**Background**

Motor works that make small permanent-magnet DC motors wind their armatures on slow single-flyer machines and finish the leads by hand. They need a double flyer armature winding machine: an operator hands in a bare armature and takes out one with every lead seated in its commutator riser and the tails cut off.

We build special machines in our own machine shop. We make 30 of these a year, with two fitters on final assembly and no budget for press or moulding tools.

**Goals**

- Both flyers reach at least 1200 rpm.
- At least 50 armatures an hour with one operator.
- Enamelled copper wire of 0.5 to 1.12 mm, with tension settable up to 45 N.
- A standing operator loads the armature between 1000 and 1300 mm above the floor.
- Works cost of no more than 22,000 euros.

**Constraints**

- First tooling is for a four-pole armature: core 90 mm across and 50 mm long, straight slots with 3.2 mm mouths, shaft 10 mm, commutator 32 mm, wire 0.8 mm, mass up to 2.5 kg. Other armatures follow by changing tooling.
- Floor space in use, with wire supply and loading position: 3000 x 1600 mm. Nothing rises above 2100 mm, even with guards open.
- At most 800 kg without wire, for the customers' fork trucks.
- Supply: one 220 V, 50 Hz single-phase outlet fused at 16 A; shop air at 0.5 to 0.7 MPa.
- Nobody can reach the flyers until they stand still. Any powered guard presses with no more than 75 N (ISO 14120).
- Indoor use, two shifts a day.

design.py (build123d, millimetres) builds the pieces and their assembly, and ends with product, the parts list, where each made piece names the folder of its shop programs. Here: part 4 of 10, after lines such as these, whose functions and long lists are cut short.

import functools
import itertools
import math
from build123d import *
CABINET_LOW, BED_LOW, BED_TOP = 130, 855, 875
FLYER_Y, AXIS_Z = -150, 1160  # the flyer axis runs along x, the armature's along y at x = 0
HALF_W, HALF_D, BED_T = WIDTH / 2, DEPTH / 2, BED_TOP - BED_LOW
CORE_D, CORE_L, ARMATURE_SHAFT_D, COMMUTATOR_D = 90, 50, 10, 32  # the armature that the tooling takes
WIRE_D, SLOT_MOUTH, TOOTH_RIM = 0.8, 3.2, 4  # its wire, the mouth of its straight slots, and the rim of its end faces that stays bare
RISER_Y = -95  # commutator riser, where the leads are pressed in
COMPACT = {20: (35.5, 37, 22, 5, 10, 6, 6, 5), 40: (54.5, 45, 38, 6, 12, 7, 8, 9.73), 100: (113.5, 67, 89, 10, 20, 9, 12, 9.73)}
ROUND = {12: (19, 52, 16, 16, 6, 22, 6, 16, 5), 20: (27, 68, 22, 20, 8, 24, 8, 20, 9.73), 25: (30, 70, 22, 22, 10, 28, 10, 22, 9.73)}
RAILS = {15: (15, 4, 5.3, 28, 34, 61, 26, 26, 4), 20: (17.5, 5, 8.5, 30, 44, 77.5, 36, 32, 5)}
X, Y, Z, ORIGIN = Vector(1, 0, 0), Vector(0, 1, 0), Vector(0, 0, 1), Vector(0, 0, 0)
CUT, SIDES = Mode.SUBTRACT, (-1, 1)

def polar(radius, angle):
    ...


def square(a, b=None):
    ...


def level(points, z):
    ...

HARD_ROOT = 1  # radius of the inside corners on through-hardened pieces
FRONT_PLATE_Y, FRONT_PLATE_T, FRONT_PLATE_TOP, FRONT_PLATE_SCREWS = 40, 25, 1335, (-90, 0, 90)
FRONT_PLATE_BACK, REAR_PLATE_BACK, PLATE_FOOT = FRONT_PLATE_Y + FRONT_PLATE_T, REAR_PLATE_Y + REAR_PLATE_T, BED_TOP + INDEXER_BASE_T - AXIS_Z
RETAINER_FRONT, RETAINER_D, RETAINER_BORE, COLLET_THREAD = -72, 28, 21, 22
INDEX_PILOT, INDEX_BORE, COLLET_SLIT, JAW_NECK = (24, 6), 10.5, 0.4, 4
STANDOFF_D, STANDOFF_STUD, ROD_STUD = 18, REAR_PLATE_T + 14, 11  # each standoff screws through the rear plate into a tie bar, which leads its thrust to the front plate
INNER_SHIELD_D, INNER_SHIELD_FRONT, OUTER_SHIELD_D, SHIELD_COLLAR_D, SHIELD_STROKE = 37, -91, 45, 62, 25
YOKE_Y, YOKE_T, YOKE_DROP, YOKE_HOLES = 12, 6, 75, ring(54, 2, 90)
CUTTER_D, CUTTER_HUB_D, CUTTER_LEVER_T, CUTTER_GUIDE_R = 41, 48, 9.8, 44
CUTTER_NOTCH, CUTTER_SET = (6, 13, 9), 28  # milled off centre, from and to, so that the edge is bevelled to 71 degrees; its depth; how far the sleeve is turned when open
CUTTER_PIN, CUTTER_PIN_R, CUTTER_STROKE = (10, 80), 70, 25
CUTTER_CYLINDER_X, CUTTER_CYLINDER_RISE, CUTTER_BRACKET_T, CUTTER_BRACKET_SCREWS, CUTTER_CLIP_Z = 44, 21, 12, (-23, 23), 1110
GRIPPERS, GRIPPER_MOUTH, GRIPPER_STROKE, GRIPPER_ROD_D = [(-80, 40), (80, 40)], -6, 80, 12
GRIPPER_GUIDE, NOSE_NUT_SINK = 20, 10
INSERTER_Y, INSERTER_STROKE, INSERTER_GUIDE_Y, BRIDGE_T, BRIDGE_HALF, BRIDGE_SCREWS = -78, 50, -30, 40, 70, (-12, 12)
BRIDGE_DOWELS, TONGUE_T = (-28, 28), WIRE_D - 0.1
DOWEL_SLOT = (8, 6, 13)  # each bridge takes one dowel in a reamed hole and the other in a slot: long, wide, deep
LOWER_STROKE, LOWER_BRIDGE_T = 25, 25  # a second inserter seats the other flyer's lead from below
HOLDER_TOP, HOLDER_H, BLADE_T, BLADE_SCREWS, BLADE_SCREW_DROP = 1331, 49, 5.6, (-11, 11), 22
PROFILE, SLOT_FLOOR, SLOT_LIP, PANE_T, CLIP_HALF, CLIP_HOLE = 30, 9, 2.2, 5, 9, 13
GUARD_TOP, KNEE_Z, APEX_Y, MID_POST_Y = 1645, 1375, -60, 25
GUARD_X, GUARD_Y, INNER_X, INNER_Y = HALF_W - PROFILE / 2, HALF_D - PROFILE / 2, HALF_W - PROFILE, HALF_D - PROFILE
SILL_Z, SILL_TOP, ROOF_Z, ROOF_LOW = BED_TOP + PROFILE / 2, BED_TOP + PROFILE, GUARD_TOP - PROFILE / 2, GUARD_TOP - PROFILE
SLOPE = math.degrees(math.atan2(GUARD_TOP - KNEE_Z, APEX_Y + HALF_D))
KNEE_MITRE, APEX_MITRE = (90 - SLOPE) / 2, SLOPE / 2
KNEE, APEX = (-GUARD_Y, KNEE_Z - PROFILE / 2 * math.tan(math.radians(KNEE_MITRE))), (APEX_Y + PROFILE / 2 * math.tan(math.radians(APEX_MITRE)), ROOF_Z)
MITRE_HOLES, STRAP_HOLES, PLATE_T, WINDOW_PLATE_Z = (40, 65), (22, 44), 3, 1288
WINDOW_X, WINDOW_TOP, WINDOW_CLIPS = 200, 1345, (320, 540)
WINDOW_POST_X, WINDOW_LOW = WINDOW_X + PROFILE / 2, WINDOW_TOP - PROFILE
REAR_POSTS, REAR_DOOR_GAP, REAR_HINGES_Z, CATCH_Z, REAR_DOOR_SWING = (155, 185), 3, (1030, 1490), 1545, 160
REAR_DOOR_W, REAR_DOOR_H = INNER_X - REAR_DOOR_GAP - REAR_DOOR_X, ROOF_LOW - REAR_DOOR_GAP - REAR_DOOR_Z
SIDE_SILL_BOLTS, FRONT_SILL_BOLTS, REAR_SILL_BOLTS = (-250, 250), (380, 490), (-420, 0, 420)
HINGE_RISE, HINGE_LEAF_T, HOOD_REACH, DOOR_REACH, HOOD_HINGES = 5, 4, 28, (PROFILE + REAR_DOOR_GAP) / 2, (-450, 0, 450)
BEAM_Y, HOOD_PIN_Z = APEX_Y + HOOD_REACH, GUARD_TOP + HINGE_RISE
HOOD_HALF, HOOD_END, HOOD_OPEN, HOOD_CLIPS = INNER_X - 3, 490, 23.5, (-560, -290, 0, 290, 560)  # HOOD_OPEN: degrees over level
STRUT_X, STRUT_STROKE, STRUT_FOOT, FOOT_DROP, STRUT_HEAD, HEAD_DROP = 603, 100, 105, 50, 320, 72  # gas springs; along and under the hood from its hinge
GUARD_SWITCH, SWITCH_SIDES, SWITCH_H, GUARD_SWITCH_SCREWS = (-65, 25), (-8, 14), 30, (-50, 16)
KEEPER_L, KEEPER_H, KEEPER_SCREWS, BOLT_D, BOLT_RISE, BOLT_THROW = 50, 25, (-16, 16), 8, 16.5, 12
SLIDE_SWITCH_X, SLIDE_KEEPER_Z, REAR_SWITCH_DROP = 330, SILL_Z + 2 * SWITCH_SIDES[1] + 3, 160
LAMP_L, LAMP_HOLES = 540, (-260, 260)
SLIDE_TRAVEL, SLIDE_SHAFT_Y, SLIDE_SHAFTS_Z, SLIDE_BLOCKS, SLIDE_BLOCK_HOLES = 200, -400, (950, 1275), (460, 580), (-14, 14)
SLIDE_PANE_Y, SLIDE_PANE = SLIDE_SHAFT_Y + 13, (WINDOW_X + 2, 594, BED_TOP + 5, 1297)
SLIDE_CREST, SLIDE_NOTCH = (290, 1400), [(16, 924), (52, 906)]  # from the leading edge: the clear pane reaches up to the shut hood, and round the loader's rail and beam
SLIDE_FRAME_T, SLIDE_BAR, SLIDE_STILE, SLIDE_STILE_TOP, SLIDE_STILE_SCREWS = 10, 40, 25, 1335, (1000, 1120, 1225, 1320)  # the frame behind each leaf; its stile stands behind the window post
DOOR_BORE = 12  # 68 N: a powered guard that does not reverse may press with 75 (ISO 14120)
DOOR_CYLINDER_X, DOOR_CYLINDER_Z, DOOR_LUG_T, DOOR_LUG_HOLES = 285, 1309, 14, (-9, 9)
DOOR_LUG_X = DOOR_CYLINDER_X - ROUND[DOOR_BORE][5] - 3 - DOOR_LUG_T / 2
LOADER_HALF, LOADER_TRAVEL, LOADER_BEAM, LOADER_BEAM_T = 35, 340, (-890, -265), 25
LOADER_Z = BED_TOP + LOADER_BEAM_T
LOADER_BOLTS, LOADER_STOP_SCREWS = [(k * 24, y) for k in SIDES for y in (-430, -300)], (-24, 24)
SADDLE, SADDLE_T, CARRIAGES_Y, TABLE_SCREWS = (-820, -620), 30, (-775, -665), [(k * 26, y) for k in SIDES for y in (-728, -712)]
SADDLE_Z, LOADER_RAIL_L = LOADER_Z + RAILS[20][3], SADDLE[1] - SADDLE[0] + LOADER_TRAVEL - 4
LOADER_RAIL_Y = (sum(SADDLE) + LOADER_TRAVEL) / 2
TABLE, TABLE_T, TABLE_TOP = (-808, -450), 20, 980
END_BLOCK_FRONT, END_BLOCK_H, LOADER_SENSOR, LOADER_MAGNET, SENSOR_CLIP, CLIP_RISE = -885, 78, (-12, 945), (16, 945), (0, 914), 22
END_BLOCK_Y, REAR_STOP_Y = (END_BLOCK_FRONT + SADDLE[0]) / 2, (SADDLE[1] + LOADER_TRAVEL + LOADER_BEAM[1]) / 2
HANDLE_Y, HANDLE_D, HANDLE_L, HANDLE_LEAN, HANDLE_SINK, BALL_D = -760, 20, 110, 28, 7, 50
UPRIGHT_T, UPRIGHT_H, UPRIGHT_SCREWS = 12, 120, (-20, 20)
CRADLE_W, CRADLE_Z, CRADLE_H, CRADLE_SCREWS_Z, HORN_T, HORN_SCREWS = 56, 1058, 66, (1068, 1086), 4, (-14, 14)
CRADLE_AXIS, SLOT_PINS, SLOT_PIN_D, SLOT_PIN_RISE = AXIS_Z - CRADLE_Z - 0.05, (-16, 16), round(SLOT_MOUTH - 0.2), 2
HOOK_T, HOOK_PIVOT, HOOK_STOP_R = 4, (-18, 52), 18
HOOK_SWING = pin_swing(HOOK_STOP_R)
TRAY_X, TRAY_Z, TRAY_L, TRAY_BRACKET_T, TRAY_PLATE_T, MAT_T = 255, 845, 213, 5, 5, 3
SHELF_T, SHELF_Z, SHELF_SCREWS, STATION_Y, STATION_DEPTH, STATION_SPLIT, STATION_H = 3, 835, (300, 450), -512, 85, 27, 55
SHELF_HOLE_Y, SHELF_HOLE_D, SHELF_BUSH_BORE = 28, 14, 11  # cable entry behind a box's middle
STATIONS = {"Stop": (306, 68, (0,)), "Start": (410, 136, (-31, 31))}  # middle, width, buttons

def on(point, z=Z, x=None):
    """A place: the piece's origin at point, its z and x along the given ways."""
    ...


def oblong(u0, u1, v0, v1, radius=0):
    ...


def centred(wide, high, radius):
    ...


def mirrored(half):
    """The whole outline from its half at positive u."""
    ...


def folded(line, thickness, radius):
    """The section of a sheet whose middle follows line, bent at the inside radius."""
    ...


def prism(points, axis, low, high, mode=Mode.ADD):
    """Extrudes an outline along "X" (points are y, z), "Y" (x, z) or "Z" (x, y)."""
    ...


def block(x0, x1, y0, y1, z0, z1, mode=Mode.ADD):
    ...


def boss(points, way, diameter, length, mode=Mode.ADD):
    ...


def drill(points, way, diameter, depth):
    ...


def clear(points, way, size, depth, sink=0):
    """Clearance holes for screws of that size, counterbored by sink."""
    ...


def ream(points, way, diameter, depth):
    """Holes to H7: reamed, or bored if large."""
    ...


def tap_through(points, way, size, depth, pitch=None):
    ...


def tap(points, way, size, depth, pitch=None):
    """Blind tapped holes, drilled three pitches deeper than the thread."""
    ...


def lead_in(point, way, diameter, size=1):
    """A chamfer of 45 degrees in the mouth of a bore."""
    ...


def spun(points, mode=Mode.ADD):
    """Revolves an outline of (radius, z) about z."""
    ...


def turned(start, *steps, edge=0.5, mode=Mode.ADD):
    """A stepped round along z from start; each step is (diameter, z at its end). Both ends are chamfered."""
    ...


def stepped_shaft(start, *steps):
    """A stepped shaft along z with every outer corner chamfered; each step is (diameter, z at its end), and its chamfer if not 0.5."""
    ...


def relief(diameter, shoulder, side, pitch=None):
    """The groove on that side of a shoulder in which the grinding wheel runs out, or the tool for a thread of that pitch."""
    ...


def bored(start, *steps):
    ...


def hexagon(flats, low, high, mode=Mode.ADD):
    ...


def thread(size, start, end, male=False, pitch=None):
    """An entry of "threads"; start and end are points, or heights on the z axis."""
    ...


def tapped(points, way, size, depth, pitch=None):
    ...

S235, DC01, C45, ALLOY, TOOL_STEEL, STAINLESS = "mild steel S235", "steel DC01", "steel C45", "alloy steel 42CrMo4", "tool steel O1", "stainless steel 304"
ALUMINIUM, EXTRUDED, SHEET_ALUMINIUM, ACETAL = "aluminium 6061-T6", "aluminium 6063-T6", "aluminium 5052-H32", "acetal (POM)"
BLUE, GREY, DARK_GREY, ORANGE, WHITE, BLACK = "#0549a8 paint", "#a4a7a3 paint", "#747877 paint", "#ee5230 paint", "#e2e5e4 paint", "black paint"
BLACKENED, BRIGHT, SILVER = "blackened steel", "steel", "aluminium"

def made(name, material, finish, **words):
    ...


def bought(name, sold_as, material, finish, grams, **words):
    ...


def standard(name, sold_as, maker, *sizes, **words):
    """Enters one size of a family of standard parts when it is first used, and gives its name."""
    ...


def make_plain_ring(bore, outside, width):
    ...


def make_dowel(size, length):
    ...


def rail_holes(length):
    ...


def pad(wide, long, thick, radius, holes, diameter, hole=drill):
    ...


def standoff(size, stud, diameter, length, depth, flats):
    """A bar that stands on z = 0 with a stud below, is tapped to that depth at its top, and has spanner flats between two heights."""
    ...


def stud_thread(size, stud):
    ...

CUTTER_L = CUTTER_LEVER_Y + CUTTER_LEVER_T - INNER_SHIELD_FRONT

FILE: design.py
@made("Cutter sleeve", TOOL_STEEL, BRIGHT)
def make_cutter_sleeve():
    (near, far, deep), hub = CUTTER_NOTCH, CUTTER_L - CUTTER_LEVER_T
    with BuildPart() as p:
        spun([(0, 0), (CUTTER_D / 2 - 0.5, 0), ((CUTTER_D - 0.08) / 2, 0.5), ((CUTTER_D - 0.08) / 2, hub - 4), (CUTTER_D / 2 - 0.3, hub - 3.5), (CUTTER_D / 2 - 0.3, hub, HARD_ROOT),  # run-out for the wheel
              (CUTTER_HUB_D / 2 - 0.5, hub), ((CUTTER_HUB_D + 0.04) / 2, hub + 0.5), ((CUTTER_HUB_D + 0.04) / 2, CUTTER_L), (0, CUTTER_L)])
        bored(0, (INNER_SHIELD_D, CUTTER_L - 12), (INNER_SHIELD_D + 0.6, CUTTER_L))  # relieved under the lever's press fit
        for side in SIDES:
            prism(oblong(side * near, side * far, -4, deep, 3), "Y", *sorted((0, side * CUTTER_D)), CUT)
    return p.part


@made("Cutter lever", C45, "nickel")
def make_cutter_lever():
    """A shoulder screw in its slot keeps the cutter from following the outer shield."""
    with BuildPart() as p:
        prism(mirrored([(32, -32, 31), (32, 14, 31), (11, CUTTER_PIN_R + 12, 11)]), "Z", 0, CUTTER_LEVER_T)
        ream([ORIGIN], Z, CUTTER_HUB_D, CUTTER_LEVER_T)
        ream([(0, CUTTER_PIN_R, 0)], Z, CUTTER_PIN[0], CUTTER_LEVER_T)
        prism(oblong(-14, 14, CUTTER_GUIDE_R - 5, CUTTER_GUIDE_R + 4.5, 4.5), "Z", 0, CUTTER_LEVER_T, CUT)
        tap_through([(CUTTER_HUB_D / 2 - 1, 0, CUTTER_LEVER_T / 2)], X, 4, 9)
    return p.part


CUTTER_EYE_L = CUTTER_CYLINDER_X - COMPACT[20][5] - CUTTER_STROKE / 2


@made("Cutter eye", C45, BLACKENED, threads=[thread(COMPACT[20][6], CUTTER_EYE_L + 2, CUTTER_EYE_L + 10, True)])
def make_cutter_eye():
    """On the cylinder's rod; the lever's pin rises and falls in its slot."""
    with BuildPart() as p:
        stepped_shaft(-11, (22, 11, 1), (12, CUTTER_EYE_L), (COMPACT[20][6], CUTTER_EYE_L + 10, 0.8))
        relief(COMPACT[20][6], CUTTER_EYE_L, 1, 1)
        prism(centred(CUTTER_PIN[0] + 3, CUTTER_PIN[0] + 0.1, 4), "X", -11, 11, CUT)
    return p.part


@made("Cutter bracket", ALUMINIUM, SILVER)
def make_cutter_bracket():
    """The cylinder stands on z = 0; the edge at -x lies on the front plate."""
    with BuildPart() as p:
        prism([(-CUTTER_CYLINDER_RISE, -30), (18, -30, 5), (18, 30, 5), (-CUTTER_CYLINDER_RISE, 30)], "Z", 0, CUTTER_BRACKET_T)
        bored(0, (14, CUTTER_BRACKET_T))
        clear(level(square(COMPACT[20][2]), 0), Z, 5, CUTTER_BRACKET_T)
        tap([(-CUTTER_CYLINDER_RISE, y, CUTTER_BRACKET_T / 2) for y in CUTTER_BRACKET_SCREWS], X, 5, 14)
    return p.part


@made("Outer shield", C45, BLACKENED)
def make_outer_shield():
    length = YOKE_Y - RETAINER_FRONT
    with BuildPart() as p:
        turned(0, (OUTER_SHIELD_D, length - 8), (SHIELD_COLLAR_D, length), edge=1)
        bored(0, (CUTTER_D, length))
        lead_in((0, 0, length), -Z, CUTTER_D)
        clear(level(YOKE_HOLES, length), -Z, 4, 8)
    return p.part


@made("Shield yoke", S235, "nickel")
def make_shield_yoke():
    with BuildPart() as p:
        prism(mirrored([(0, -YOKE_DROP - 32, 40), (62, -YOKE_DROP + 2, 10), (30, -36, 12), (30, 33, 29)]), "Z", 0, YOKE_T)
        bored(0, (CUTTER_D + 1, YOKE_T))
        tap_through(level(YOKE_HOLES, 0), Z, 4, YOKE_T)
        clear([(0, -YOKE_DROP, 0)], Z, 6, YOKE_T)
    return p.part


@made("Yoke spacer", C45, BLACKENED, threads=stud_thread(6, ROD_STUD))
def make_yoke_spacer():
    return standoff(6, ROD_STUD, 12, FRONT_PLATE_BACK - COMPACT[20][5] - YOKE_Y - YOKE_T, 12, (28, 36))


@made("Gripper sleeve", ALLOY, BLACKENED)
def make_gripper_sleeve():
    with BuildPart() as p:
        spun([(0, 0), (10, 0), (19, 16), (19, FRONT_PLATE_Y - GRIPPER_MOUTH), (0, FRONT_PLATE_Y - GRIPPER_MOUTH)])
        turned(20, (20.04, FRONT_PLATE_BACK - GRIPPER_MOUTH))
        bored(0, (GRIPPER_ROD_D, GRIPPER_GUIDE), (GRIPPER_ROD_D + 1, FRONT_PLATE_BACK - GRIPPER_MOUTH))  # guides at its mouth only
    return p.part


@bought("Nose nut", "cylinder mounting nut M22 x 1.5, 27 across flats", C45, "zinc steel", 16, threads=[thread(22, 0, 8, pitch=1.5)])
def make_nose_nut():
    with BuildPart() as p:
        hexagon(27, 0, 8)
        bored(0, (22, 8))
    return p.part


GRIPPER_ROD_END = REAR_PLATE_BACK - ROUND[20][5] - 4 - GRIPPER_MOUTH


@made("Gripper rod", C45, "chrome", threads=[thread(6, JAW_NECK, JAW_NECK + 14)])
def make_gripper_rod():
    with BuildPart() as p:
        turned(JAW_NECK, (GRIPPER_ROD_D - 0.05, GRIPPER_ROD_END))
        tap([(0, 0, JAW_NECK)], Z, 6, 14)
        tap([(0, 0, GRIPPER_ROD_END)], -Z, 8, 20)
    return p.part


@made("Gripper jaw", ALLOY, BLACKENED, threads=[thread(6, JAW_NECK + 2, JAW_NECK + 11, True)])
def make_gripper_jaw():
    """Its head hooks the wire and clamps it against the sleeve's mouth."""
    with BuildPart() as p:
        turned(-5, (18, 0), (8.5, JAW_NECK), (6, JAW_NECK + 11), edge=0.8)
        relief(6, JAW_NECK, 1, 1)
        block(-10, 10, -1, 1, -5, -3, CUT)  # screwdriver slot
    return p.part

def ram_holes(thick):
    """For an inserter's rod, its guide bush and its cylinder's screws."""
    bored(0, (18, thick))
    ream([(0, INSERTER_GUIDE_Y - INSERTER_Y, 0)], Z, 16, thick)
    clear(level(square(COMPACT[40][2]), 0), Z, 6, thick, 12)


def bridge_dowel_holes(y, z, way):
    """The reamed hole locates the bridge; the slot points at it, and only keeps the bridge from turning."""
    ream([(BRIDGE_DOWELS[0], y, z)], way, 6, 14)
    with BuildSketch(Plane(on((BRIDGE_DOWELS[1], y, z), way))) as slot:
        SlotOverall(*DOWEL_SLOT[:2])
    extrude(slot.sketch, amount=DOWEL_SLOT[2], mode=CUT)


@made("Lower bridge", S235, BLACKENED)
def make_lower_bridge():
    """Butts against the front plate, and ends short of the loader. The cylinder's axis is z."""
    back = FRONT_PLATE_Y - INSERTER_Y
    with BuildPart() as p:
        prism(mirrored([(35, -28, 3), (35, back)]), "Z", 0, LOWER_BRIDGE_T)
        ram_holes(LOWER_BRIDGE_T)
        tap([(x, back, LOWER_BRIDGE_T / 2) for x in BRIDGE_SCREWS], -Y, 10, 28)
        bridge_dowel_holes(back, LOWER_BRIDGE_T / 2, -Y)
    return p.part


@made("Inserter bridge", ALUMINIUM, BLACK)
def make_inserter_bridge():
    """The cylinder's axis is z."""
    back = FRONT_PLATE_BACK - INSERTER_Y
    with BuildPart() as p:
        prism(mirrored([(BRIDGE_HALF, -32, 3), (BRIDGE_HALF, 32, 3), (35, 32, 10), (35, back, 3)]), "Z", 0, BRIDGE_T)
        for side in SIDES:
            block(side * 35, side * BRIDGE_HALF, -32, 45, BRIDGE_T - 12, BRIDGE_T, CUT)
        ram_holes(BRIDGE_T)
        clear([(x, back - FRONT_PLATE_T / 2, BRIDGE_T) for x in BRIDGE_SCREWS], -Z, 10, BRIDGE_T, 11)
        bridge_dowel_holes(back - FRONT_PLATE_T / 2, 0, Z)
    return p.part


@bought("Guide bush", "sintered bronze bush 12 x 16 x 25", "sintered bronze", "bronze", 15)
def make_guide_bush():
    return make_plain_ring(12.04, 16, 25)


@made("Inserter spacer", C45, BLACKENED, threads=stud_thread(8, ROD_STUD))
def make_inserter_spacer():
    return standoff(8, ROD_STUD, 16, FRONT_PLATE_TOP + BRIDGE_T - COMPACT[40][5] - HOLDER_TOP, 12, (2, 10))


@made("Lower inserter spacer", C45, BLACKENED, threads=stud_thread(8, ROD_STUD))
def make_lower_inserter_spacer():
    return standoff(8, ROD_STUD, 16, FRONT_PLATE_TOP + LOWER_BRIDGE_T - COMPACT[40][5] - HOLDER_TOP, 12, (2, 10))


@made("Blade holder", C45, BLACKENED)
def make_blade_holder():
    face, guide = RISER_Y + BLADE_T / 2 - INSERTER_Y, INSERTER_GUIDE_Y - INSERTER_Y
    with BuildPart() as p:
        prism(mirrored([(20, 0), (20, -22), (11, -HOLDER_H)]), "Y", face, guide + 12)
        clear([(0, 0, -HOLDER_H)], Z, 8, HOLDER_H, 19)
        ream([(0, guide, 0)], -Z, 12, HOLDER_H)
        tap([(x, face, -BLADE_SCREW_DROP) for x in BLADE_SCREWS], Y, 5, 13)
    return p.part


TONGUE_EASES = [[(side * (BLADE_T / 2 - 2), -0.5), (side * (BLADE_T / 2 + 1), 1), (side * (BLADE_T / 2 + 1), -0.5)] for side in SIDES]


@made("Inserter blade", TOOL_STEEL, BRIGHT)
def make_inserter_blade():
    """Its blunt tongue presses the lead into the riser's slot; both ends are eased, so that it does not nick the wire. The tip lies on z = 0."""
    holes = HOLDER_TOP - BLADE_SCREW_DROP - AXIS_Z - COMMUTATOR_D / 2 - INSERTER_STROKE
    with BuildPart() as p:
        prism(mirrored([(TONGUE_T / 2, 0), (TONGUE_T / 2, 6, 8), (8, 22), (8, holes - 22, 8), (18, holes - 8), (18, holes + 9)]), "Y", -BLADE_T / 2, BLADE_T / 2)
        for ease in TONGUE_EASES:
            prism(ease, "X", -1, 1, CUT)
        clear([(x, -BLADE_T / 2, holes) for x in BLADE_SCREWS], Y, 5, BLADE_T)
    return p.part


# ---- Guard
def profile(length, holes=(), tapped_ends=(), mitres=(0, 0)):
    """Slot B8 profile along z. holes: (z, side of the screw's head); tapped_ends: 0, 1 or both; mitres: degrees, longer at +y."""
    half, over = PROFILE / 2, [PROFILE * bool(m) for m in mitres]
    with BuildPart() as p:
        with BuildSketch(Plane.XY.offset(-over[0])):
            RectangleRounded(PROFILE, PROFILE, 2)
            with PolarLocations(0, 4):
                Polygon(*mirrored([(4.05, half - SLOT_FLOOR), (8.25, half - 4.8), (8.25, half - SLOT_LIP), (4.1, half - SLOT_LIP), (4.1, half)]), align=None, mode=CUT)
            Circle(3.4, mode=CUT)
        extrude(amount=length + sum(over))
        for z, way, angle in ((0, -1, mitres[0]), (length, 1, mitres[1])):
            if angle:
                rise = way * PROFILE * math.tan(math.radians(angle))
                prism([(-PROFILE, z - rise), (PROFILE, z + rise), (PROFILE, z + way * 2 * PROFILE), (-PROFILE, z + way * 2 * PROFILE)], "X", -PROFILE, PROFILE, CUT)
        for z, side in holes:
            clear([side * half + Z * z], -side, 8, PROFILE, SLOT_FLOOR)
        for end in tapped_ends:
            tap_through([Z * (length * end)], Z * (1 - 2 * end), 8, 23)
    return p.part


PROFILES = []


def profile_piece(name):
    PROFILES.append(name)
    return made(name, EXTRUDED, SILVER)


@profile_piece("Side sill")
def make_side_sill():
    return profile(2 * INNER_Y, [(INNER_Y + MID_POST_Y, -Y), *[(INNER_Y + y, Y) for y in SIDE_SILL_BOLTS]], (0, 1))


@profile_piece("Front post")
def make_front_post():
    return profile(KNEE[1] - BED_TOP, [(PROFILE / 2, Y)], mitres=(0, KNEE_MITRE))


@profile_piece("Slope rail")
def make_slope_rail():
    return profile(math.dist(KNEE, APEX), mitres=(KNEE_MITRE, APEX_MITRE))


def roof_rail(side):
    return profile(HALF_D - APEX[0], [(BEAM_Y - APEX[0], X * -side), (MID_POST_Y - APEX[0], Y), (GUARD_Y - APEX[0], Y)], mitres=(APEX_MITRE, 0))


@profile_piece("Left roof rail")
def make_left_roof_rail():
    return roof_rail(-1)


@profile_piece("Right roof rail")
def make_right_roof_rail():
    return roof_rail(1)


@profile_piece("Corner post")
def make_corner_post():
    return profile(ROOF_LOW - BED_TOP, [(PROFILE / 2, Y)], (1,))


@profile_piece("Guard post")
def make_guard_post():
    return profile(ROOF_LOW - SILL_TOP, tapped_ends=(0, 1))


@profile_piece("Roof beam")
def make_roof_beam():
    return profile(2 * INNER_X, tapped_ends=(0, 1))


def rear_post_holes(side):
    return [(INNER_X + k * x, side) for k in SIDES for x in REAR_POSTS]


@profile_piece("Rear sill")
def make_rear_sill():
    return profile(2 * INNER_X, rear_post_holes(-Y) + [(INNER_X + x, Y) for x in REAR_SILL_BOLTS])


@profile_piece("Rear beam")
def make_rear_beam():
    return profile(2 * INNER_X, rear_post_holes(Y))


@profile_piece("Window sill")
def make_window_sill():
    return profile(INNER_X - WINDOW_X, [(PROFILE / 2, -Y), *[(x - WINDOW_X, Y) for x in FRONT_SILL_BOLTS]])


@profile_piece("Window rail")
def make_window_rail():
    return profile(INNER_X - WINDOW_X, [(PROFILE / 2, Y)])


@profile_piece("Window post")
def make_window_post():
    return profile(WINDOW_LOW - SILL_TOP, tapped_ends=(0, 1))


@profile_piece("Hood rail")
def make_hood_rail():
    return profile(2 * HOOD_HALF, [(z, Y) for z in (PROFILE / 2, 2 * HOOD_HALF - PROFILE / 2)])


@profile_piece("Hood stile")
def make_hood_stile():
    return profile(HOOD_END - HOOD_REACH - 1.5 * PROFILE, tapped_ends=(0, 1))


@profile_piece("Rear door stile")
def make_rear_door_stile():
    return profile(REAR_DOOR_H, [(z, Y) for z in (PROFILE / 2, REAR_DOOR_H - PROFILE / 2)])


@profile_piece("Rear door rail")
def make_rear_door_rail():
    return profile(REAR_DOOR_W - 2 * PROFILE, tapped_ends=(0, 1))


@bought("Hammer nut", "drop-in nut M6 for slot B8, with a spring clip that keeps its place", S235, "zinc steel", 3.2, threads=[thread(6, -0.6, -6.4)])
def make_hammer_nut():
    with BuildPart() as p:
        spun([(3, -0.6), (3.9, -0.6), (3.9, -SLOT_LIP), (8, -SLOT_LIP), (8, -4.6), (6.2, -6.4), (3, -6.4)])
        block(-3.95, 3.95, -8, 8, -7, 0, Mode.INTERSECT)
    return p.part


@bought("Pane clip", "quarter-turn panel clip for profile 30, slot 8, M5", "PA6-GF30", "#666a70 plastic", 12, threads=tapped([(0, -CLIP_HALF, CLIP_HOLE)], Y, 5, 2 * CLIP_HALF))
def make_pane_clip():
    with BuildPart() as p:
        turned(-4.6, (16, -SLOT_LIP), (7.8, 0), edge=0)
        block(-3.95, 3.95, -8, 8, -5, 0, Mode.INTERSECT)
        prism(mirrored([(13, 0), (13, 24, 5)]), "Y", -CLIP_HALF, CLIP_HALF)
        drill([(0, -CLIP_HALF, CLIP_HOLE)], Y, 5, 2 * CLIP_HALF)
    return p.part


@bought("Profile cap", "end cap for profile 30 x 30", "PA6", "black plastic", 4)
def make_profile_cap():
    with BuildPart() as p:
        prism(oblong(-PROFILE / 2, PROFILE / 2, -PROFILE / 2, PROFILE / 2, 2), "Z", 0, 4)
        turned(-8, (6.88, 1))
    return p.part


@bought("Corner bracket", "die-cast corner bracket 35 x 35 x 17 for profile 30", "aluminium A380", "#303234 paint", 18)
def make_corner_bracket():
    with BuildPart() as p:
        prism([(0, 0), (35, 0), (35, 4), (4, 35), (0, 35)], "Y", -8.5, 8.5)
        block(4, 35, -6, 6, 4, 35, CUT)
        clear([(22, 0, 0)], Z, 6, 4)
        clear([(0, 0, 22)], X, 6, 4)
    return p.part


@made("Apex plate", SHEET_ALUMINIUM, SILVER)
def make_apex_plate():
    with BuildPart() as p:
        ends = [polar(MITRE_HOLES[1] + 13, 90 + side * (90 + APEX_MITRE)) for side in SIDES]
        prism([(u, v, 3) for u, v, _ in folded([ends[0], (0, 0), ends[1]], 26, 3)], "Z", 0, PLATE_T)
        clear([(*polar(r, 90 + side * (90 + APEX_MITRE)), 0) for side in SIDES for r in MITRE_HOLES], Z, 6, PLATE_T)
    return p.part


RISING, UNDER_SLOPE = Vector(0, *polar(1, SLOPE)), Vector(0, *polar(1, SLOPE - 90))


@made("Knee strap", STAINLESS, "stainless steel")
def make_knee_strap():
    """Lies in the angle between front post and slope rail."""
    corner, reach = Vector(PLATE_T / 2, -PLATE_T / 2 * math.tan(math.radians(KNEE_MITRE))), STRAP_HOLES[1] + 9
    with BuildPart() as p:
        prism(folded([tuple(corner + Vector(*end))[:2] for end in ((0, -reach), (0, 0), polar(reach, SLOPE))], PLATE_T, PLATE_T), "X", -8, 8)
        for way, out in ((-Z, Y), (RISING, UNDER_SLOPE)):
            clear([way * r for r in STRAP_HOLES], out, 6, PLATE_T)
    return p.part


@made("Window plate", SHEET_ALUMINIUM, "#9a9d9f paint")
def make_window_plate():
    return pad(26, 54, PLATE_T, 2, [(0, 0)], 6.6)


def make_hinge_leaf(reach, pin):
    """The pin lies along x, the leaf toward +y, its seat HINGE_RISE below."""
    with BuildPart() as p:
        prism(oblong(-24, 24, 6, reach + 11, 2), "Z", -HINGE_RISE, HINGE_LEAF_T - HINGE_RISE)
        for low, high in ((-24, -10.1), (10.1, 24)) if pin else ((-10, 10),):
            prism([(-HINGE_RISE, -HINGE_RISE, HINGE_RISE), (8, -HINGE_RISE), (8, HINGE_LEAF_T - HINGE_RISE), (HINGE_RISE, HINGE_LEAF_T - HINGE_RISE),
                   (HINGE_RISE, HINGE_RISE, HINGE_RISE), (-HINGE_RISE, HINGE_RISE, HINGE_RISE)], "X", low, high)
        boss([(-24, 0, 0)], X, 5 if pin else 5.1, 48, Mode.ADD if pin else CUT)
        clear([(0, reach, -HINGE_RISE)], Z, 6, HINGE_LEAF_T)
        for side in SIDES:
            block(side * 14, side * 20, reach - 3.6, reach + 3.6, -HINGE_RISE - 1.5, -HINGE_RISE)  # tabs locate it in the slot
    return p.part


def hinge(name, reach):
    return [standard(f"{name} hinge {part} leaf", f"die-cast hinge for profile 30, holes {2 * reach:g} apart", make_hinge_leaf, reach, part == "fixed",
                     material="zinc", finish=BLACK, grams=45) for part in ("fixed", "moving")]


# A pane: its outline, and its clips as (place on the frame, way into the opening)
SLOPE_LOW = [(u + PROFILE / 2 * math.tan(math.radians(m)) if flat else u + PROFILE / 2, v - PROFILE / 2 if flat else v - PROFILE / 2 * math.tan(math.radians(m)))
             for (u, v), m, flat in ((KNEE, KNEE_MITRE, False), (APEX, APEX_MITRE, True))]
MID_FRONT, MID_BACK, REAR_HALF = MID_POST_Y - PROFILE / 2, MID_POST_Y + PROFILE / 2, REAR_POSTS[0] - PROFILE / 2
HOOD_IN = (HOOD_HALF - PROFILE, PROFILE - HOOD_END, -HOOD_REACH - PROFILE / 2)
PANES = {
    "Window pane": (oblong(WINDOW_X + PROFILE, INNER_X, SILL_TOP, WINDOW_LOW), [((x, z), way) for x in WINDOW_CLIPS for z, way in ((SILL_TOP, Y), (WINDOW_LOW, -Y))]),
    "Front side pane": ([(-INNER_Y, SILL_TOP), (MID_FRONT, SILL_TOP), (MID_FRONT, ROOF_LOW), *SLOPE_LOW[::-1]],
                        [((-330, SILL_TOP), Y), ((-INNER_Y, 1220), X), ((MID_FRONT, 1000), -X), ((MID_FRONT, CATCH_Z), -X)]),
    "Rear side pane": (oblong(MID_BACK, INNER_Y, SILL_TOP, ROOF_LOW), [((y, z), way) for z in (1000, CATCH_Z) for y, way in ((MID_BACK, X), (INNER_Y, -X))]),
    "Rear pane": (oblong(-REAR_HALF, REAR_HALF, SILL_TOP, ROOF_LOW), [((k * REAR_HALF, z), X * -k) for k in SIDES for z in (1000, 1450)]),
    "Roof pane": (oblong(-INNER_X, INNER_X, BEAM_Y + PROFILE / 2, INNER_Y), [((x, y), way) for x in (-450, 0, 450) for y, way in ((BEAM_Y + PROFILE / 2, Y), (INNER_Y, -Y))]),
    "Hood pane": (oblong(-HOOD_IN[0], *HOOD_IN), [*[((x, y), way) for x in HOOD_CLIPS for y, way in zip(HOOD_IN[1:], (Y, -Y))], *[((k * HOOD_IN[0], sum(HOOD_IN[1:]) / 2), X * -k) for k in SIDES]]),
}


def clip_screws(name):
    return [Vector(*at) + way * CLIP_HOLE for at, way in PANES[name][1]]


def pane(name, holes=()):
    with BuildPart() as p:
        with BuildSketch():
            Polygon(*[corner[:2] for corner in PANES[name][0]], align=None)
            offset(amount=-1, kind=Kind.INTERSECTION)
        extrude(amount=PANE_T)
        drill(clip_screws(name), Z, 6, PANE_T)
        for u, v, diameter in holes:
            drill([(u, v, 0)], Z, diameter, PANE_T)
    return p.part


@made("Window pane", "PC", "clear")
def make_window_pane():
    return pane("Window pane")


@made("Front side pane", "PC", "clear")
def make_front_side_pane():
    return pane("Front side pane", [(FLYER_Y, AXIS_Z, 10)])  # the wire passes here


@made("Rear side pane", "PC", "clear")
def make_rear_side_pane():
    return pane("Rear side pane")


@made("Rear pane", "PC", "clear")
def make_rear_pane():
    return pane("Rear pane")


@made("Roof pane", "PC", "clear")
def make_roof_pane():
    return pane("Roof pane")


@made("Hood pane", "PC", "clear")
def make_hood_pane():
    return pane("Hood pane")


@made("Rear door pane", "PC", "clear")
def make_rear_door_pane():
    """Stands in the slots of the door's frame."""
    x, z = REAR_DOOR_W / 2 - PROFILE + SLOT_FLOOR - 0.2, REAR_DOOR_H / 2 - PROFILE + SLOT_FLOOR
    with BuildPart() as p:
        prism(oblong(-x, x, -z, z - 0.4, 12), "Y", -4, 4)
    return p.part


def hood_point(along, under, angle):
    """y and z of a point of the hood when it stands at angle over level."""
    (y1, z1), (y2, z2) = polar(along, 180 - angle), polar(under, 270 - angle)
    return APEX_Y + y1 + y2, HOOD_PIN_Z + z1 + z2


HOOD_EDGE = (HOOD_END - 2, HINGE_RISE + PROFILE - 2)  # middle of the rounded edge that lands on the window rails
HOOD_SWING = round(HOOD_OPEN + math.degrees(math.asin((HOOD_PIN_Z - WINDOW_TOP - 2) / math.hypot(*HOOD_EDGE)) - math.atan2(*HOOD_EDGE[::-1])), 2)
STRUT_ENDS = hood_point(STRUT_FOOT, FOOT_DROP, -SLOPE), hood_point(STRUT_HEAD, HEAD_DROP, HOOD_OPEN)  # they hold the hood open; shut, its weight wins
STRUT_L, STRUT = math.dist(*STRUT_ENDS), f"gas spring with eyes 8/18, stroke {STRUT_STROKE}, length {math.dist(*STRUT_ENDS):.0f}, 100 N"


@made("Hood stop", ALUMINIUM, SILVER)
def make_hood_stop():
    """Stands on the roof beam and reaches over the hinge line, which is x."""
    heel, toe = ((y - APEX_Y, z - HOOD_PIN_Z) for y, z in (hood_point(along, HINGE_RISE, HOOD_OPEN) for along in (28, 41)))
    with BuildPart() as p:
        prism([(HOOD_REACH + 14, -HINGE_RISE), (HOOD_REACH + 14, 3), (20, 3, 3), (12, 19, 8), (-37, 19, 3), toe, heel, (6, heel[1], 5), (HOOD_REACH - 14, -HINGE_RISE)], "X", -10, 10)
        clear([(0, HOOD_REACH, -HINGE_RISE)], Z, 6, 8)
    return p.part


@bought("Gas spring tube", STRUT, S235, BLACK, 130)
def make_gas_spring_tube():
    with BuildPart() as p:
        turned(14, (18, STRUT_STROKE + 55), edge=2)
        prism(oblong(-8, 8, -8, 22, 8), "X", -2.4, 2.4)
        bored(22, (15, STRUT_STROKE + 32), (8.1, STRUT_STROKE + 55))
        drill([(-3, 0, 0)], X, 8.05, 6)
    return p.part


@bought("Gas spring rod", STRUT, C45, BLACKENED, 75)
def make_gas_spring_rod():
    with BuildPart() as p:
        turned(STRUT_STROKE + 22, (14.9, STRUT_STROKE + 32), (8, STRUT_L - 14))
        prism(oblong(-8, 8, STRUT_L - 22, STRUT_L + 8, 8), "X", -2.4, 2.4)
        drill([(-3, 0, STRUT_L)], X, 8.05, 6)
    return p.part


STRUT_UNDER, FOOT_UNDER = (drop - HINGE_RISE * math.cos(math.radians(angle)) - PROFILE for drop, angle in ((HEAD_DROP, 0), (FOOT_DROP, SLOPE)))


@made("Strut foot", ALUMINIUM, BLACK)
def make_strut_foot():
    """Under the slope rail, whose inner face is at z = 0; the gas spring's pivot is z."""
    with BuildPart() as p:
        prism(mirrored([(29, FOOT_UNDER), (29, FOOT_UNDER - 8), (10, FOOT_UNDER - 8, 3.5), (10, -10, 9)]), "Z", 1 - PROFILE / 2 - CLIP_HALF, 0)
        turned(0, (16, INNER_X - STRUT_X - 2.5), edge=0)
        tap([(0, 0, INNER_X - STRUT_X - 2.5)], -Z, 6, 12)
        clear([(k * 20, FOOT_UNDER, -PROFILE / 2) for k in SIDES], -Y, 6, 8)
    return p.part


@made("Strut lug", ALUMINIUM, BLACK)
def make_strut_lug():
    """Under the hood's stile; the gas spring's pivot is x."""
    middle = HOOD_HALF - PROFILE / 2 - STRUT_X
    with BuildPart() as p:
        block(middle - 14, middle + 14, -32, 32, STRUT_UNDER - 4, STRUT_UNDER)
        prism(mirrored([(15, STRUT_UNDER), (15, STRUT_UNDER - 4), (10, STRUT_UNDER - 4, 3.5), (10, -10, 9)]), "X", 2.5, middle + 14)
        tap_through([ORIGIN], X, 6, 20)
        clear([(middle, k * 23, STRUT_UNDER) for k in SIDES], -Z, 6, 4)
    return p.part


GUARD_LOCK = "coded safety switch with guard locking, 1000 N, spring-locked bolt with release solenoid 24 V 2.5 W, 2 NC shut and locked, 90 x 22 x 30"


@bought("Guard switch", GUARD_LOCK, "PA6-GF30", "#303234 plastic", 140)
def make_guard_switch():
    """The bolt comes out at +y."""
    back, face = SWITCH_SIDES
    with BuildPart() as p:
        prism(oblong(*GUARD_SWITCH, back, face, 3), "Z", 0, SWITCH_H)
        clear([(x, 0, SWITCH_H) for x in GUARD_SWITCH_SCREWS], -Z, 6, SWITCH_H, SWITCH_H - 8)
        drill([(0, back + 2, BOLT_RISE)], Y, BOLT_D + 2.1, BOLT_THROW + 3)
        drill([(0, back + 2, BOLT_RISE)], Y, BOLT_D + 0.1, face - back)
    return p.part


@bought("Guard bolt", GUARD_LOCK, STAINLESS, "stainless steel", 8.5)
def make_guard_bolt():
    back, face = SWITCH_SIDES
    with BuildPart() as p:
        turned(back + 2, (BOLT_D + 2, back + 5), (BOLT_D, face))
    return p.part


@bought("Bolt keeper", "coded keeper for a guard locking switch, 50 x 22 x 25", "PA6-GF30", "#303234 plastic", 35)
def make_bolt_keeper():
    with BuildPart() as p:
        prism(oblong(-KEEPER_L / 2, KEEPER_L / 2, *SWITCH_SIDES, 3), "Z", 0, KEEPER_H)
        clear([(x, 0, KEEPER_H) for x in KEEPER_SCREWS], -Z, 6, KEEPER_H, KEEPER_H - 8)
        drill([(0, SWITCH_SIDES[1], BOLT_RISE)], -Y, BOLT_D + 3, BOLT_THROW)
    return p.part


@bought("Door catch", "magnetic door catch and stop for profile 30", "PA6-GF30", "#666a70 plastic", 30)
def make_door_catch():
    with BuildPart() as p:
        prism(oblong(-12, 42, -14, 14, 4), "Z", 0, 13)
        clear([(0, 0, 13)], -Z, 6, 13, 5)
    return p.part


@bought("Door handle", "bow handle, holes 90 apart, M6", "PA6-GF30", "#b8bcbe plastic", 35)
def make_door_handle():
    with BuildPart() as p:
        prism(folded([(-45, 0), (-45, 30), (45, 30), (45, 0)], 16, 6), "Y", -9, 9)
        clear([(k * 45, 0, 40) for k in SIDES], -Z, 6, 40, 32)
    return p.part


@bought("Work lamp", "LED machine lamp 540 long, 24 V 12 W", EXTRUDED, "white plastic", 420)
def make_work_lamp():
    with BuildPart() as p:
        prism(mirrored([(15, 0), (15, -30, 12)]), "X", 20 - LAMP_L / 2, LAMP_L / 2 - 20)
        block(-LAMP_L / 2, LAMP_L / 2, -15, 15, -4, 0)
        clear([(x, 0, 0) for x in LAMP_HOLES], -Z, 6, 4)
    return p.part


# ---- Sliding doors
@bought("Door shaft", "hardened and ground shaft 10 x 442", "bearing steel", "chrome", 272)
def make_door_shaft():
    return make_dowel(10, HALF_W - WINDOW_X - 8)


@made("Shaft support", ALUMINIUM, "#8a8d8f paint")
def make_shaft_support():
    """Stands on a post's rear face, z = 0, with the shaft along x."""
    rise = SLIDE_SHAFT_Y + INNER_Y
    with BuildPart() as p:
        prism([(-28, 0), (10, 0), (10, rise + 10, 3), (-10, rise + 10, 3), (-10, 8, 3.5), (-28, 8)], "X", -8, 8)
        ream([(-8, 0, rise)], X, 10, 16)
        clear([(0, -20, 0)], Z, 6, 8)
        tap_through([(0, 0, rise)], Y, 5, 10)
    return p.part


@bought("Door bush", "housed linear ball bush SC10, 40 x 35 x 26", ALUMINIUM, "#77797b paint", 92, threads=tapped([(0, 13, z) for z in SLIDE_BLOCK_HOLES], -Y, 5, 12))
def make_door_bush():
    with BuildPart() as p:
        prism([(13, -20), (13, 20), (-6, 20), (-13, 9), (-13, -9), (-6, -20)], "X", -17.5, 17.5)
        drill([(-17.5, 0, 0)], X, 10.04, 35)
        drill([(0, 13, z) for z in SLIDE_BLOCK_HOLES], -Y, 5, 26)
    return p.part


def slide_pane_screws():
    return [(x, z + k) for x in SLIDE_BLOCKS for z in SLIDE_SHAFTS_Z for k in SLIDE_BLOCK_HOLES] + [(DOOR_LUG_X, DOOR_CYLINDER_Z + k) for k in DOOR_LUG_HOLES]


SLIDE_STILE_HOLES = [(SLIDE_PANE[0] + SLIDE_STILE / 2, z) for z in SLIDE_STILE_SCREWS]
SLIDE_KEEPER_HOLES = [(SLIDE_SWITCH_X + SLIDE_TRAVEL + x, SLIDE_KEEPER_Z) for x in KEEPER_SCREWS]


@made("Sliding door", "PC", "clear")
def make_sliding_door():
    x0, x1, z0, z1 = SLIDE_PANE
    (crest, top), ((rail, over_rail), (beam, over_beam)) = SLIDE_CREST, SLIDE_NOTCH
    edge = [(0, over_rail, 4), (rail, over_rail, 5), (rail, over_beam, 4), (beam, over_beam, 5), (beam, z0, 4), (x1 - x0, z0, 4), (x1 - x0, z1, 4), (crest, z1, 6), (crest, top, 4), (0, top, 4)]
    with BuildPart() as p:
        prism([(x, z - z0, r) for x, z, r in edge], "Y", -PANE_T / 2, PANE_T / 2)
        clear([(x - x0, -PANE_T / 2, z - z0) for x, z in SLIDE_KEEPER_HOLES], Y, 6, PANE_T)
        clear([(x - x0, -PANE_T / 2, z - z0) for x, z in slide_pane_screws() + SLIDE_STILE_HOLES], Y, 5, PANE_T)
    return p.part


@made("Sliding door frame", ALUMINIUM, SILVER)
def make_sliding_door_frame():
    """Two bars carry the leaf's meeting edge back to the bushes."""
    (x0, x1, z0, _), keeper = SLIDE_PANE, SLIDE_SWITCH_X + SLIDE_TRAVEL
    (a, b), (c, d) = ((z - SLIDE_BAR / 2, z + SLIDE_BAR / 2) for z in SLIDE_SHAFTS_Z)
    stile, tab = x0 + SLIDE_STILE, SLIDE_KEEPER_Z - 10
    edge = [(x0, a, 4), (keeper - 28, a, 5), (keeper - 28, tab, 5), (keeper + 28, tab, 5), (keeper + 28, a, 5), (x1, a, 4), (x1, b, 4), (stile, b, 10),
            (stile, c, 10), (x1, c, 4), (x1, d, 4), (stile, d, 10), (stile, SLIDE_STILE_TOP, 4), (x0, SLIDE_STILE_TOP, 4)]
    with BuildPart() as p:
        prism([(x - x0, z - z0, r) for x, z, r in edge], "Y", -SLIDE_FRAME_T / 2, SLIDE_FRAME_T / 2)
        clear([(x - x0, -SLIDE_FRAME_T / 2, z - z0) for x, z in slide_pane_screws() if x in SLIDE_BLOCKS], Y, 5, SLIDE_FRAME_T)
        for holes, size in ((SLIDE_STILE_HOLES, 5), (SLIDE_KEEPER_HOLES, 6)):
            tap_through([(x - x0, -SLIDE_FRAME_T / 2, z - z0) for x, z in holes], Y, size, SLIDE_FRAME_T)
    return p.part


@made("Door lug", ALUMINIUM, SILVER)
def make_door_lug():
    with BuildPart() as p:
        block(-DOOR_LUG_T / 2, DOOR_LUG_T / 2, -8, 13, -15, 15)
        tap_through([(-DOOR_LUG_T / 2, 0, 0)], X, 6, DOOR_LUG_T)
        tap_through([(0, 13, z) for z in DOOR_LUG_HOLES], -Y, 5, 21)
    return p.part


@made("Door cylinder foot", ALUMINIUM, SILVER)
def make_door_cylinder_foot():
    """On the window rail's rear face, z = 0, with the cylinder along x."""
    rise, screw = SLIDE_SHAFT_Y + INNER_Y, WINDOW_TOP - PROFILE / 2 - DOOR_CYLINDER_Z
    with BuildPart() as p:
        prism([(-12, 0), (screw + 9, 0), (screw + 9, 8), (12, 8, 3), (12, rise + 12, 4), (-12, rise + 12, 4)], "X", -8, 8)
        tap_through([(-8, 0, rise)], X, ROUND[DOOR_BORE][2], 16, 1.5)
        clear([(0, screw, 0)], Z, 6, 8)
    return p.part


# ---- Loader
@made("Loader beam", ALUMINIUM, SILVER)
def make_loader_beam():
    with BuildPart() as p:
        block(-LOADER_HALF, LOADER_HALF, *LOADER_BEAM, 0, LOADER_BEAM_T)
        clear(level(LOADER_BOLTS, LOADER_BEAM_T), -Z, 8, LOADER_BEAM_T, 9)
        tap_through([(0, LOADER_RAIL_Y + y, 0) for y in rail_holes(LOADER_RAIL_L)], Z, 5, LOADER_BEAM_T)
        clear([(x, y, 0) for x in LOADER_STOP_SCREWS for y in (END_BLOCK_Y, REAR_STOP_Y)], Z, 6, LOADER_BEAM_T, 7)
    return p.part


@made("Loader end block", ALUMINIUM, BLACK, threads=tapped([(LOADER_SENSOR[0], END_BLOCK_FRONT - END_BLOCK_Y, LOADER_SENSOR[1] - LOADER_Z)], Y, 12, 24, 1))
def make_loader_end_block():
    half = END_BLOCK_Y - END_BLOCK_FRONT
    with BuildPart() as p:
        prism(mirrored([(LOADER_HALF, 0), (LOADER_HALF, END_BLOCK_H, 6)]), "Y", -half, half)
        tap([(x, 0, 0) for x in LOADER_STOP_SCREWS], Z, 6, 15)
        tap_through([(LOADER_SENSOR[0], -half, LOADER_SENSOR[1] - LOADER_Z)], Y, 12, 24, 1)
        drill([(LOADER_SENSOR[0], half, LOADER_SENSOR[1] - LOADER_Z)], -Y, 13, 2 * half - 24)
        drill([(LOADER_MAGNET[0], half, LOADER_MAGNET[1] - LOADER_Z)], -Y, 20.1, 5.2)
        tap([(SENSOR_CLIP[0], -half, SENSOR_CLIP[1] - LOADER_Z)], Y, 4, 10)
    return p.part


@made("Loader stop", C45, BLACKENED)
def make_loader_stop():
    half = LOADER_BEAM[1] - REAR_STOP_Y
    with BuildPart() as p:
        prism(mirrored([(LOADER_HALF, 0), (LOADER_HALF, 50, 4)]), "Y", -half, half)
        tap([(x, 0, 0) for x in LOADER_STOP_SCREWS], Z, 6, 15)
    return p.part


def carriage_screws():
    return [(u, y + v) for y in CARRIAGES_Y for v, u in square(*RAILS[20][6:8])]


@made("Loader saddle", S235, "nickel")
def make_loader_saddle():
    with BuildPart() as p:
        block(-LOADER_HALF, LOADER_HALF, *SADDLE, 0, SADDLE_T)
        clear(level(carriage_screws(), SADDLE_T), -Z, 5, SADDLE_T, 11)
        clear(level(TABLE_SCREWS, 0), Z, 6, SADDLE_T, 11)
    return p.part


HANDLE_WAY = Vector(math.sin(math.radians(HANDLE_LEAN)), 0, math.cos(math.radians(HANDLE_LEAN)))


@made("Loader table", S235, "nickel", threads=tapped([Vector(0, HANDLE_Y, TABLE_T) - HANDLE_WAY * HANDLE_SINK], -HANDLE_WAY, 12, 12))
def make_loader_table():
    with BuildPart() as p:
        block(-LOADER_HALF, LOADER_HALF, *TABLE, 0, TABLE_T)
        tap(level(TABLE_SCREWS, 0), Z, 6, 14)
        clear([(x, TABLE[1] - UPRIGHT_T / 2, 0) for x in UPRIGHT_SCREWS], Z, 5, TABLE_T, 6)
        mouth = Vector(0, HANDLE_Y, TABLE_T) + HANDLE_WAY * HANDLE_SINK
        drill([mouth], -HANDLE_WAY, HANDLE_D, 2 * HANDLE_SINK)
        tap_through([mouth], -HANDLE_WAY, 12, 2 * TABLE_T)
    return p.part


@made("Loader handle", STAINLESS, BRIGHT, threads=[thread(12, -12, -4, True), thread(12, HANDLE_L + 4, HANDLE_L + 18, True)])
def make_loader_handle():
    with BuildPart() as p:
        stepped_shaft(-12, (12, 0, 1.2), (HANDLE_D - 0.2, HANDLE_L), (12, HANDLE_L + 18, 1.2))
        relief(12, 0, -1, 1.75)
        relief(12, HANDLE_L, 1, 1.75)
    return p.part


@bought("Ball knob", "ball knob DIN 319, 50, thread M12", "bakelite", "black plastic", 85, threads=[thread(12, 0, 21)])
def make_ball_knob():
    with BuildPart() as p:
        with Locations((0, 0, 22)):
            Sphere(BALL_D / 2)
        split(bisect_by=Plane.XY)
        bored(0, (12, 21))
    return p.part


@made("Loader upright", S235, "nickel")
def make_loader_upright():
    with BuildPart() as p:
        prism(mirrored([(30, 0), (30, UPRIGHT_H, 4)]), "Y", -UPRIGHT_T, 0)
        prism(oblong(-4.5, 4.5, 10, UPRIGHT_H - 7, 4.5), "Y", -UPRIGHT_T, 0, CUT)  # sets the cradle's height
        tap([(x, -UPRIGHT_T / 2, 0) for x in UPRIGHT_SCREWS], Z, 5, 14)
    return p.part


SLOT_PIN_Z = CRADLE_AXIS - CORE_D / 2 + SLOT_PIN_RISE - 20

@made("Cradle", ACETAL, "black plastic")
def make_cradle():
    """Its shoulder pushes the core to its place between the forms; two pins stand in the lowest slot and set its angle."""
    half = CRADLE_W / 2
    with BuildPart() as p:
        block(-half, half, -half, half, 0, CRADLE_H)
        drill([(0, -CORE_L / 2, CRADLE_AXIS)], Y, CORE_D, CRADLE_W)
        drill([(0, -half, CRADLE_AXIS)], Y, CORE_D - 2 * TOOTH_RIM, CRADLE_W)
        ream([(0, y, CRADLE_H) for y in SLOT_PINS], -Z, SLOT_PIN_D, CRADLE_H - SLOT_PIN_Z)
        tap([(-half, *HOOK_PIVOT)], X, 6, 11)
        ream([(-half, HOOK_PIVOT[0] + HOOK_STOP_R, HOOK_PIVOT[1])], X, 5, 11)
        tap([(0, half, z - CRADLE_Z) for z in CRADLE_SCREWS_Z], -Y, 8, 22)
        for side in SIDES:
            tap([(side * half, y, 9) for y in HORN_SCREWS], X * -side, 5, 15)
    return p.part


@made("Cradle hook", STAINLESS, "stainless steel")
def make_cradle_hook():
    """The pivot is x. It hangs clear of the core; a thumb on its tail lifts it behind the core's rim, to draw the wound armature out."""
    claw = CORE_L / 2 + 2 - HOOK_PIVOT[0]
    with BuildPart() as p:
        prism([(-42, 0, 3), (-10, -8, 10), (HOOK_STOP_R, -11, 10), (claw + 8, -6, 3), (claw + 8, 13, 2), (claw, 13, 1), (claw, 8, 1), (-42, 8, 3)], "X", -HOOK_T, 0)
        ream([ORIGIN], -X, 8, HOOK_T)
        drill([(0, *polar(HOOK_STOP_R, -HOOK_SWING / 2))], -X, 8, HOOK_T)
    return p.part


@made("Cradle horn", STAINLESS, "stainless steel")
def make_cradle_horn():
    with BuildPart() as p:
        prism(folded([(HORN_T / 2, 0), (HORN_T / 2, 21), (34, 42), (44, 90)], HORN_T, HORN_T), "Y", -22, 22)
        clear([(0, y, 9) for y in HORN_SCREWS], X, 5, HORN_T)
    return p.part


@bought("Loader sensor", "inductive sensor M12 x 1, 70 long, 24 V PNP, with lock nut", "brass C360", "brass", 40, threads=[thread(12, -24, 0, True, 1)])
def make_loader_sensor():
    with BuildPart() as p:
        turned(END_BLOCK_FRONT - SADDLE[0] + 1, (12, 6))
        hexagon(17, 0, 4)
    return p.part


@bought("Cable clip", "brass stand-off clip for 4 mm cable, M4", "brass C260", "brass", 9)
def make_cable_clip():
    with BuildPart() as p:
        prism([(5, 0), (5, 1), (-6, 1), (-6, CLIP_RISE + 3, 3), (-12, CLIP_RISE + 3, 3), (-12, 0, 3)], "Y", -5, 5)
        drill([(-9, -5, CLIP_RISE)], Y, 4, 10)
        clear([ORIGIN], Z, 4, 1)
    return p.part


def make_magnet(diameter, high):
    with BuildPart() as p:
        turned(0, (diameter, high), edge=0.2)
    return p.part


# ---- Tray and button boxes
@profile_piece("Tray arm")
def make_tray_arm():
    return profile(TRAY_L, [(TRAY_L - PROFILE / 2, X)])


@profile_piece("Tray rail")
def make_tray_rail():
    return profile(2 * TRAY_X - PROFILE, tapped_ends=(0, 1))


@bought("Tray cap", "end cap for profile 30 x 30, grey", "PA6", "#d5d8d8 plastic", 4)
def make_tray_cap():
    return make_profile_cap()


def tray_sheet(thick):
    """Lies in the slots of the tray's three profiles."""
    half = TRAY_X - PROFILE / 2 + SLOT_FLOOR - 0.2
    with BuildPart() as p:
        prism(oblong(-half, half, PROFILE - TRAY_L - SLOT_FLOOR + 0.2, 0, 2), "Z", 0, thick)
    return p.part


@made("Tray plate", SHEET_ALUMINIUM, SILVER)
def make_tray_plate():
    return tray_sheet(TRAY_PLATE_T)


@made("Tray mat", "rubber", "#14a884 plastic")
def make_tray_mat():
    return tray_sheet(MAT_T)


@made("Tray bracket", ALUMINIUM, SILVER)
def make_tray_bracket():
    thick, hole = TRAY_BRACKET_T, SILL_Z - TRAY_Z - PROFILE / 2
    with BuildPart() as p:
        prism([(0, 0), (45, 0), (45, thick), (thick, thick, 3), (thick, 45), (0, 45)], "Y", -PROFILE / 2, PROFILE / 2)
        clear([(hole, 0, 0)], Z, 6, thick)
        clear([(0, 0, hole)], X, 6, thick)
    return p.part


def station_feet(name):
    return [(k * (STATIONS[name][1] / 2 - 12), 0) for k in SIDES]


def station_corners(name):
    return square(STATIONS[name][1] - 14, STATION_DEPTH - 14)


@made("Button shelf", STAINLESS, "stainless steel")
def make_button_shelf():
    with BuildPart() as p:
        prism(folded([(-SHELF_T / 2, SILL_TOP - SHELF_Z), (-SHELF_T / 2, -SHELF_T / 2), (STATION_Y - STATION_DEPTH / 2 - 2 + HALF_D, -SHELF_T / 2)], SHELF_T, SHELF_T), "X", 272, 478)
        clear([(x, 0, SILL_Z - SHELF_Z) for x in SHELF_SCREWS], -Y, 6, SHELF_T)
        for name, (middle, _, _) in STATIONS.items():
            tap_through([(middle + x, STATION_Y + HALF_D, 0) for x, _ in station_feet(name)], -Z, 4, SHELF_T)
            drill([(middle, STATION_Y + HALF_D + SHELF_HOLE_Y, 0)], -Z, SHELF_HOLE_D, SHELF_T)
    return p.part
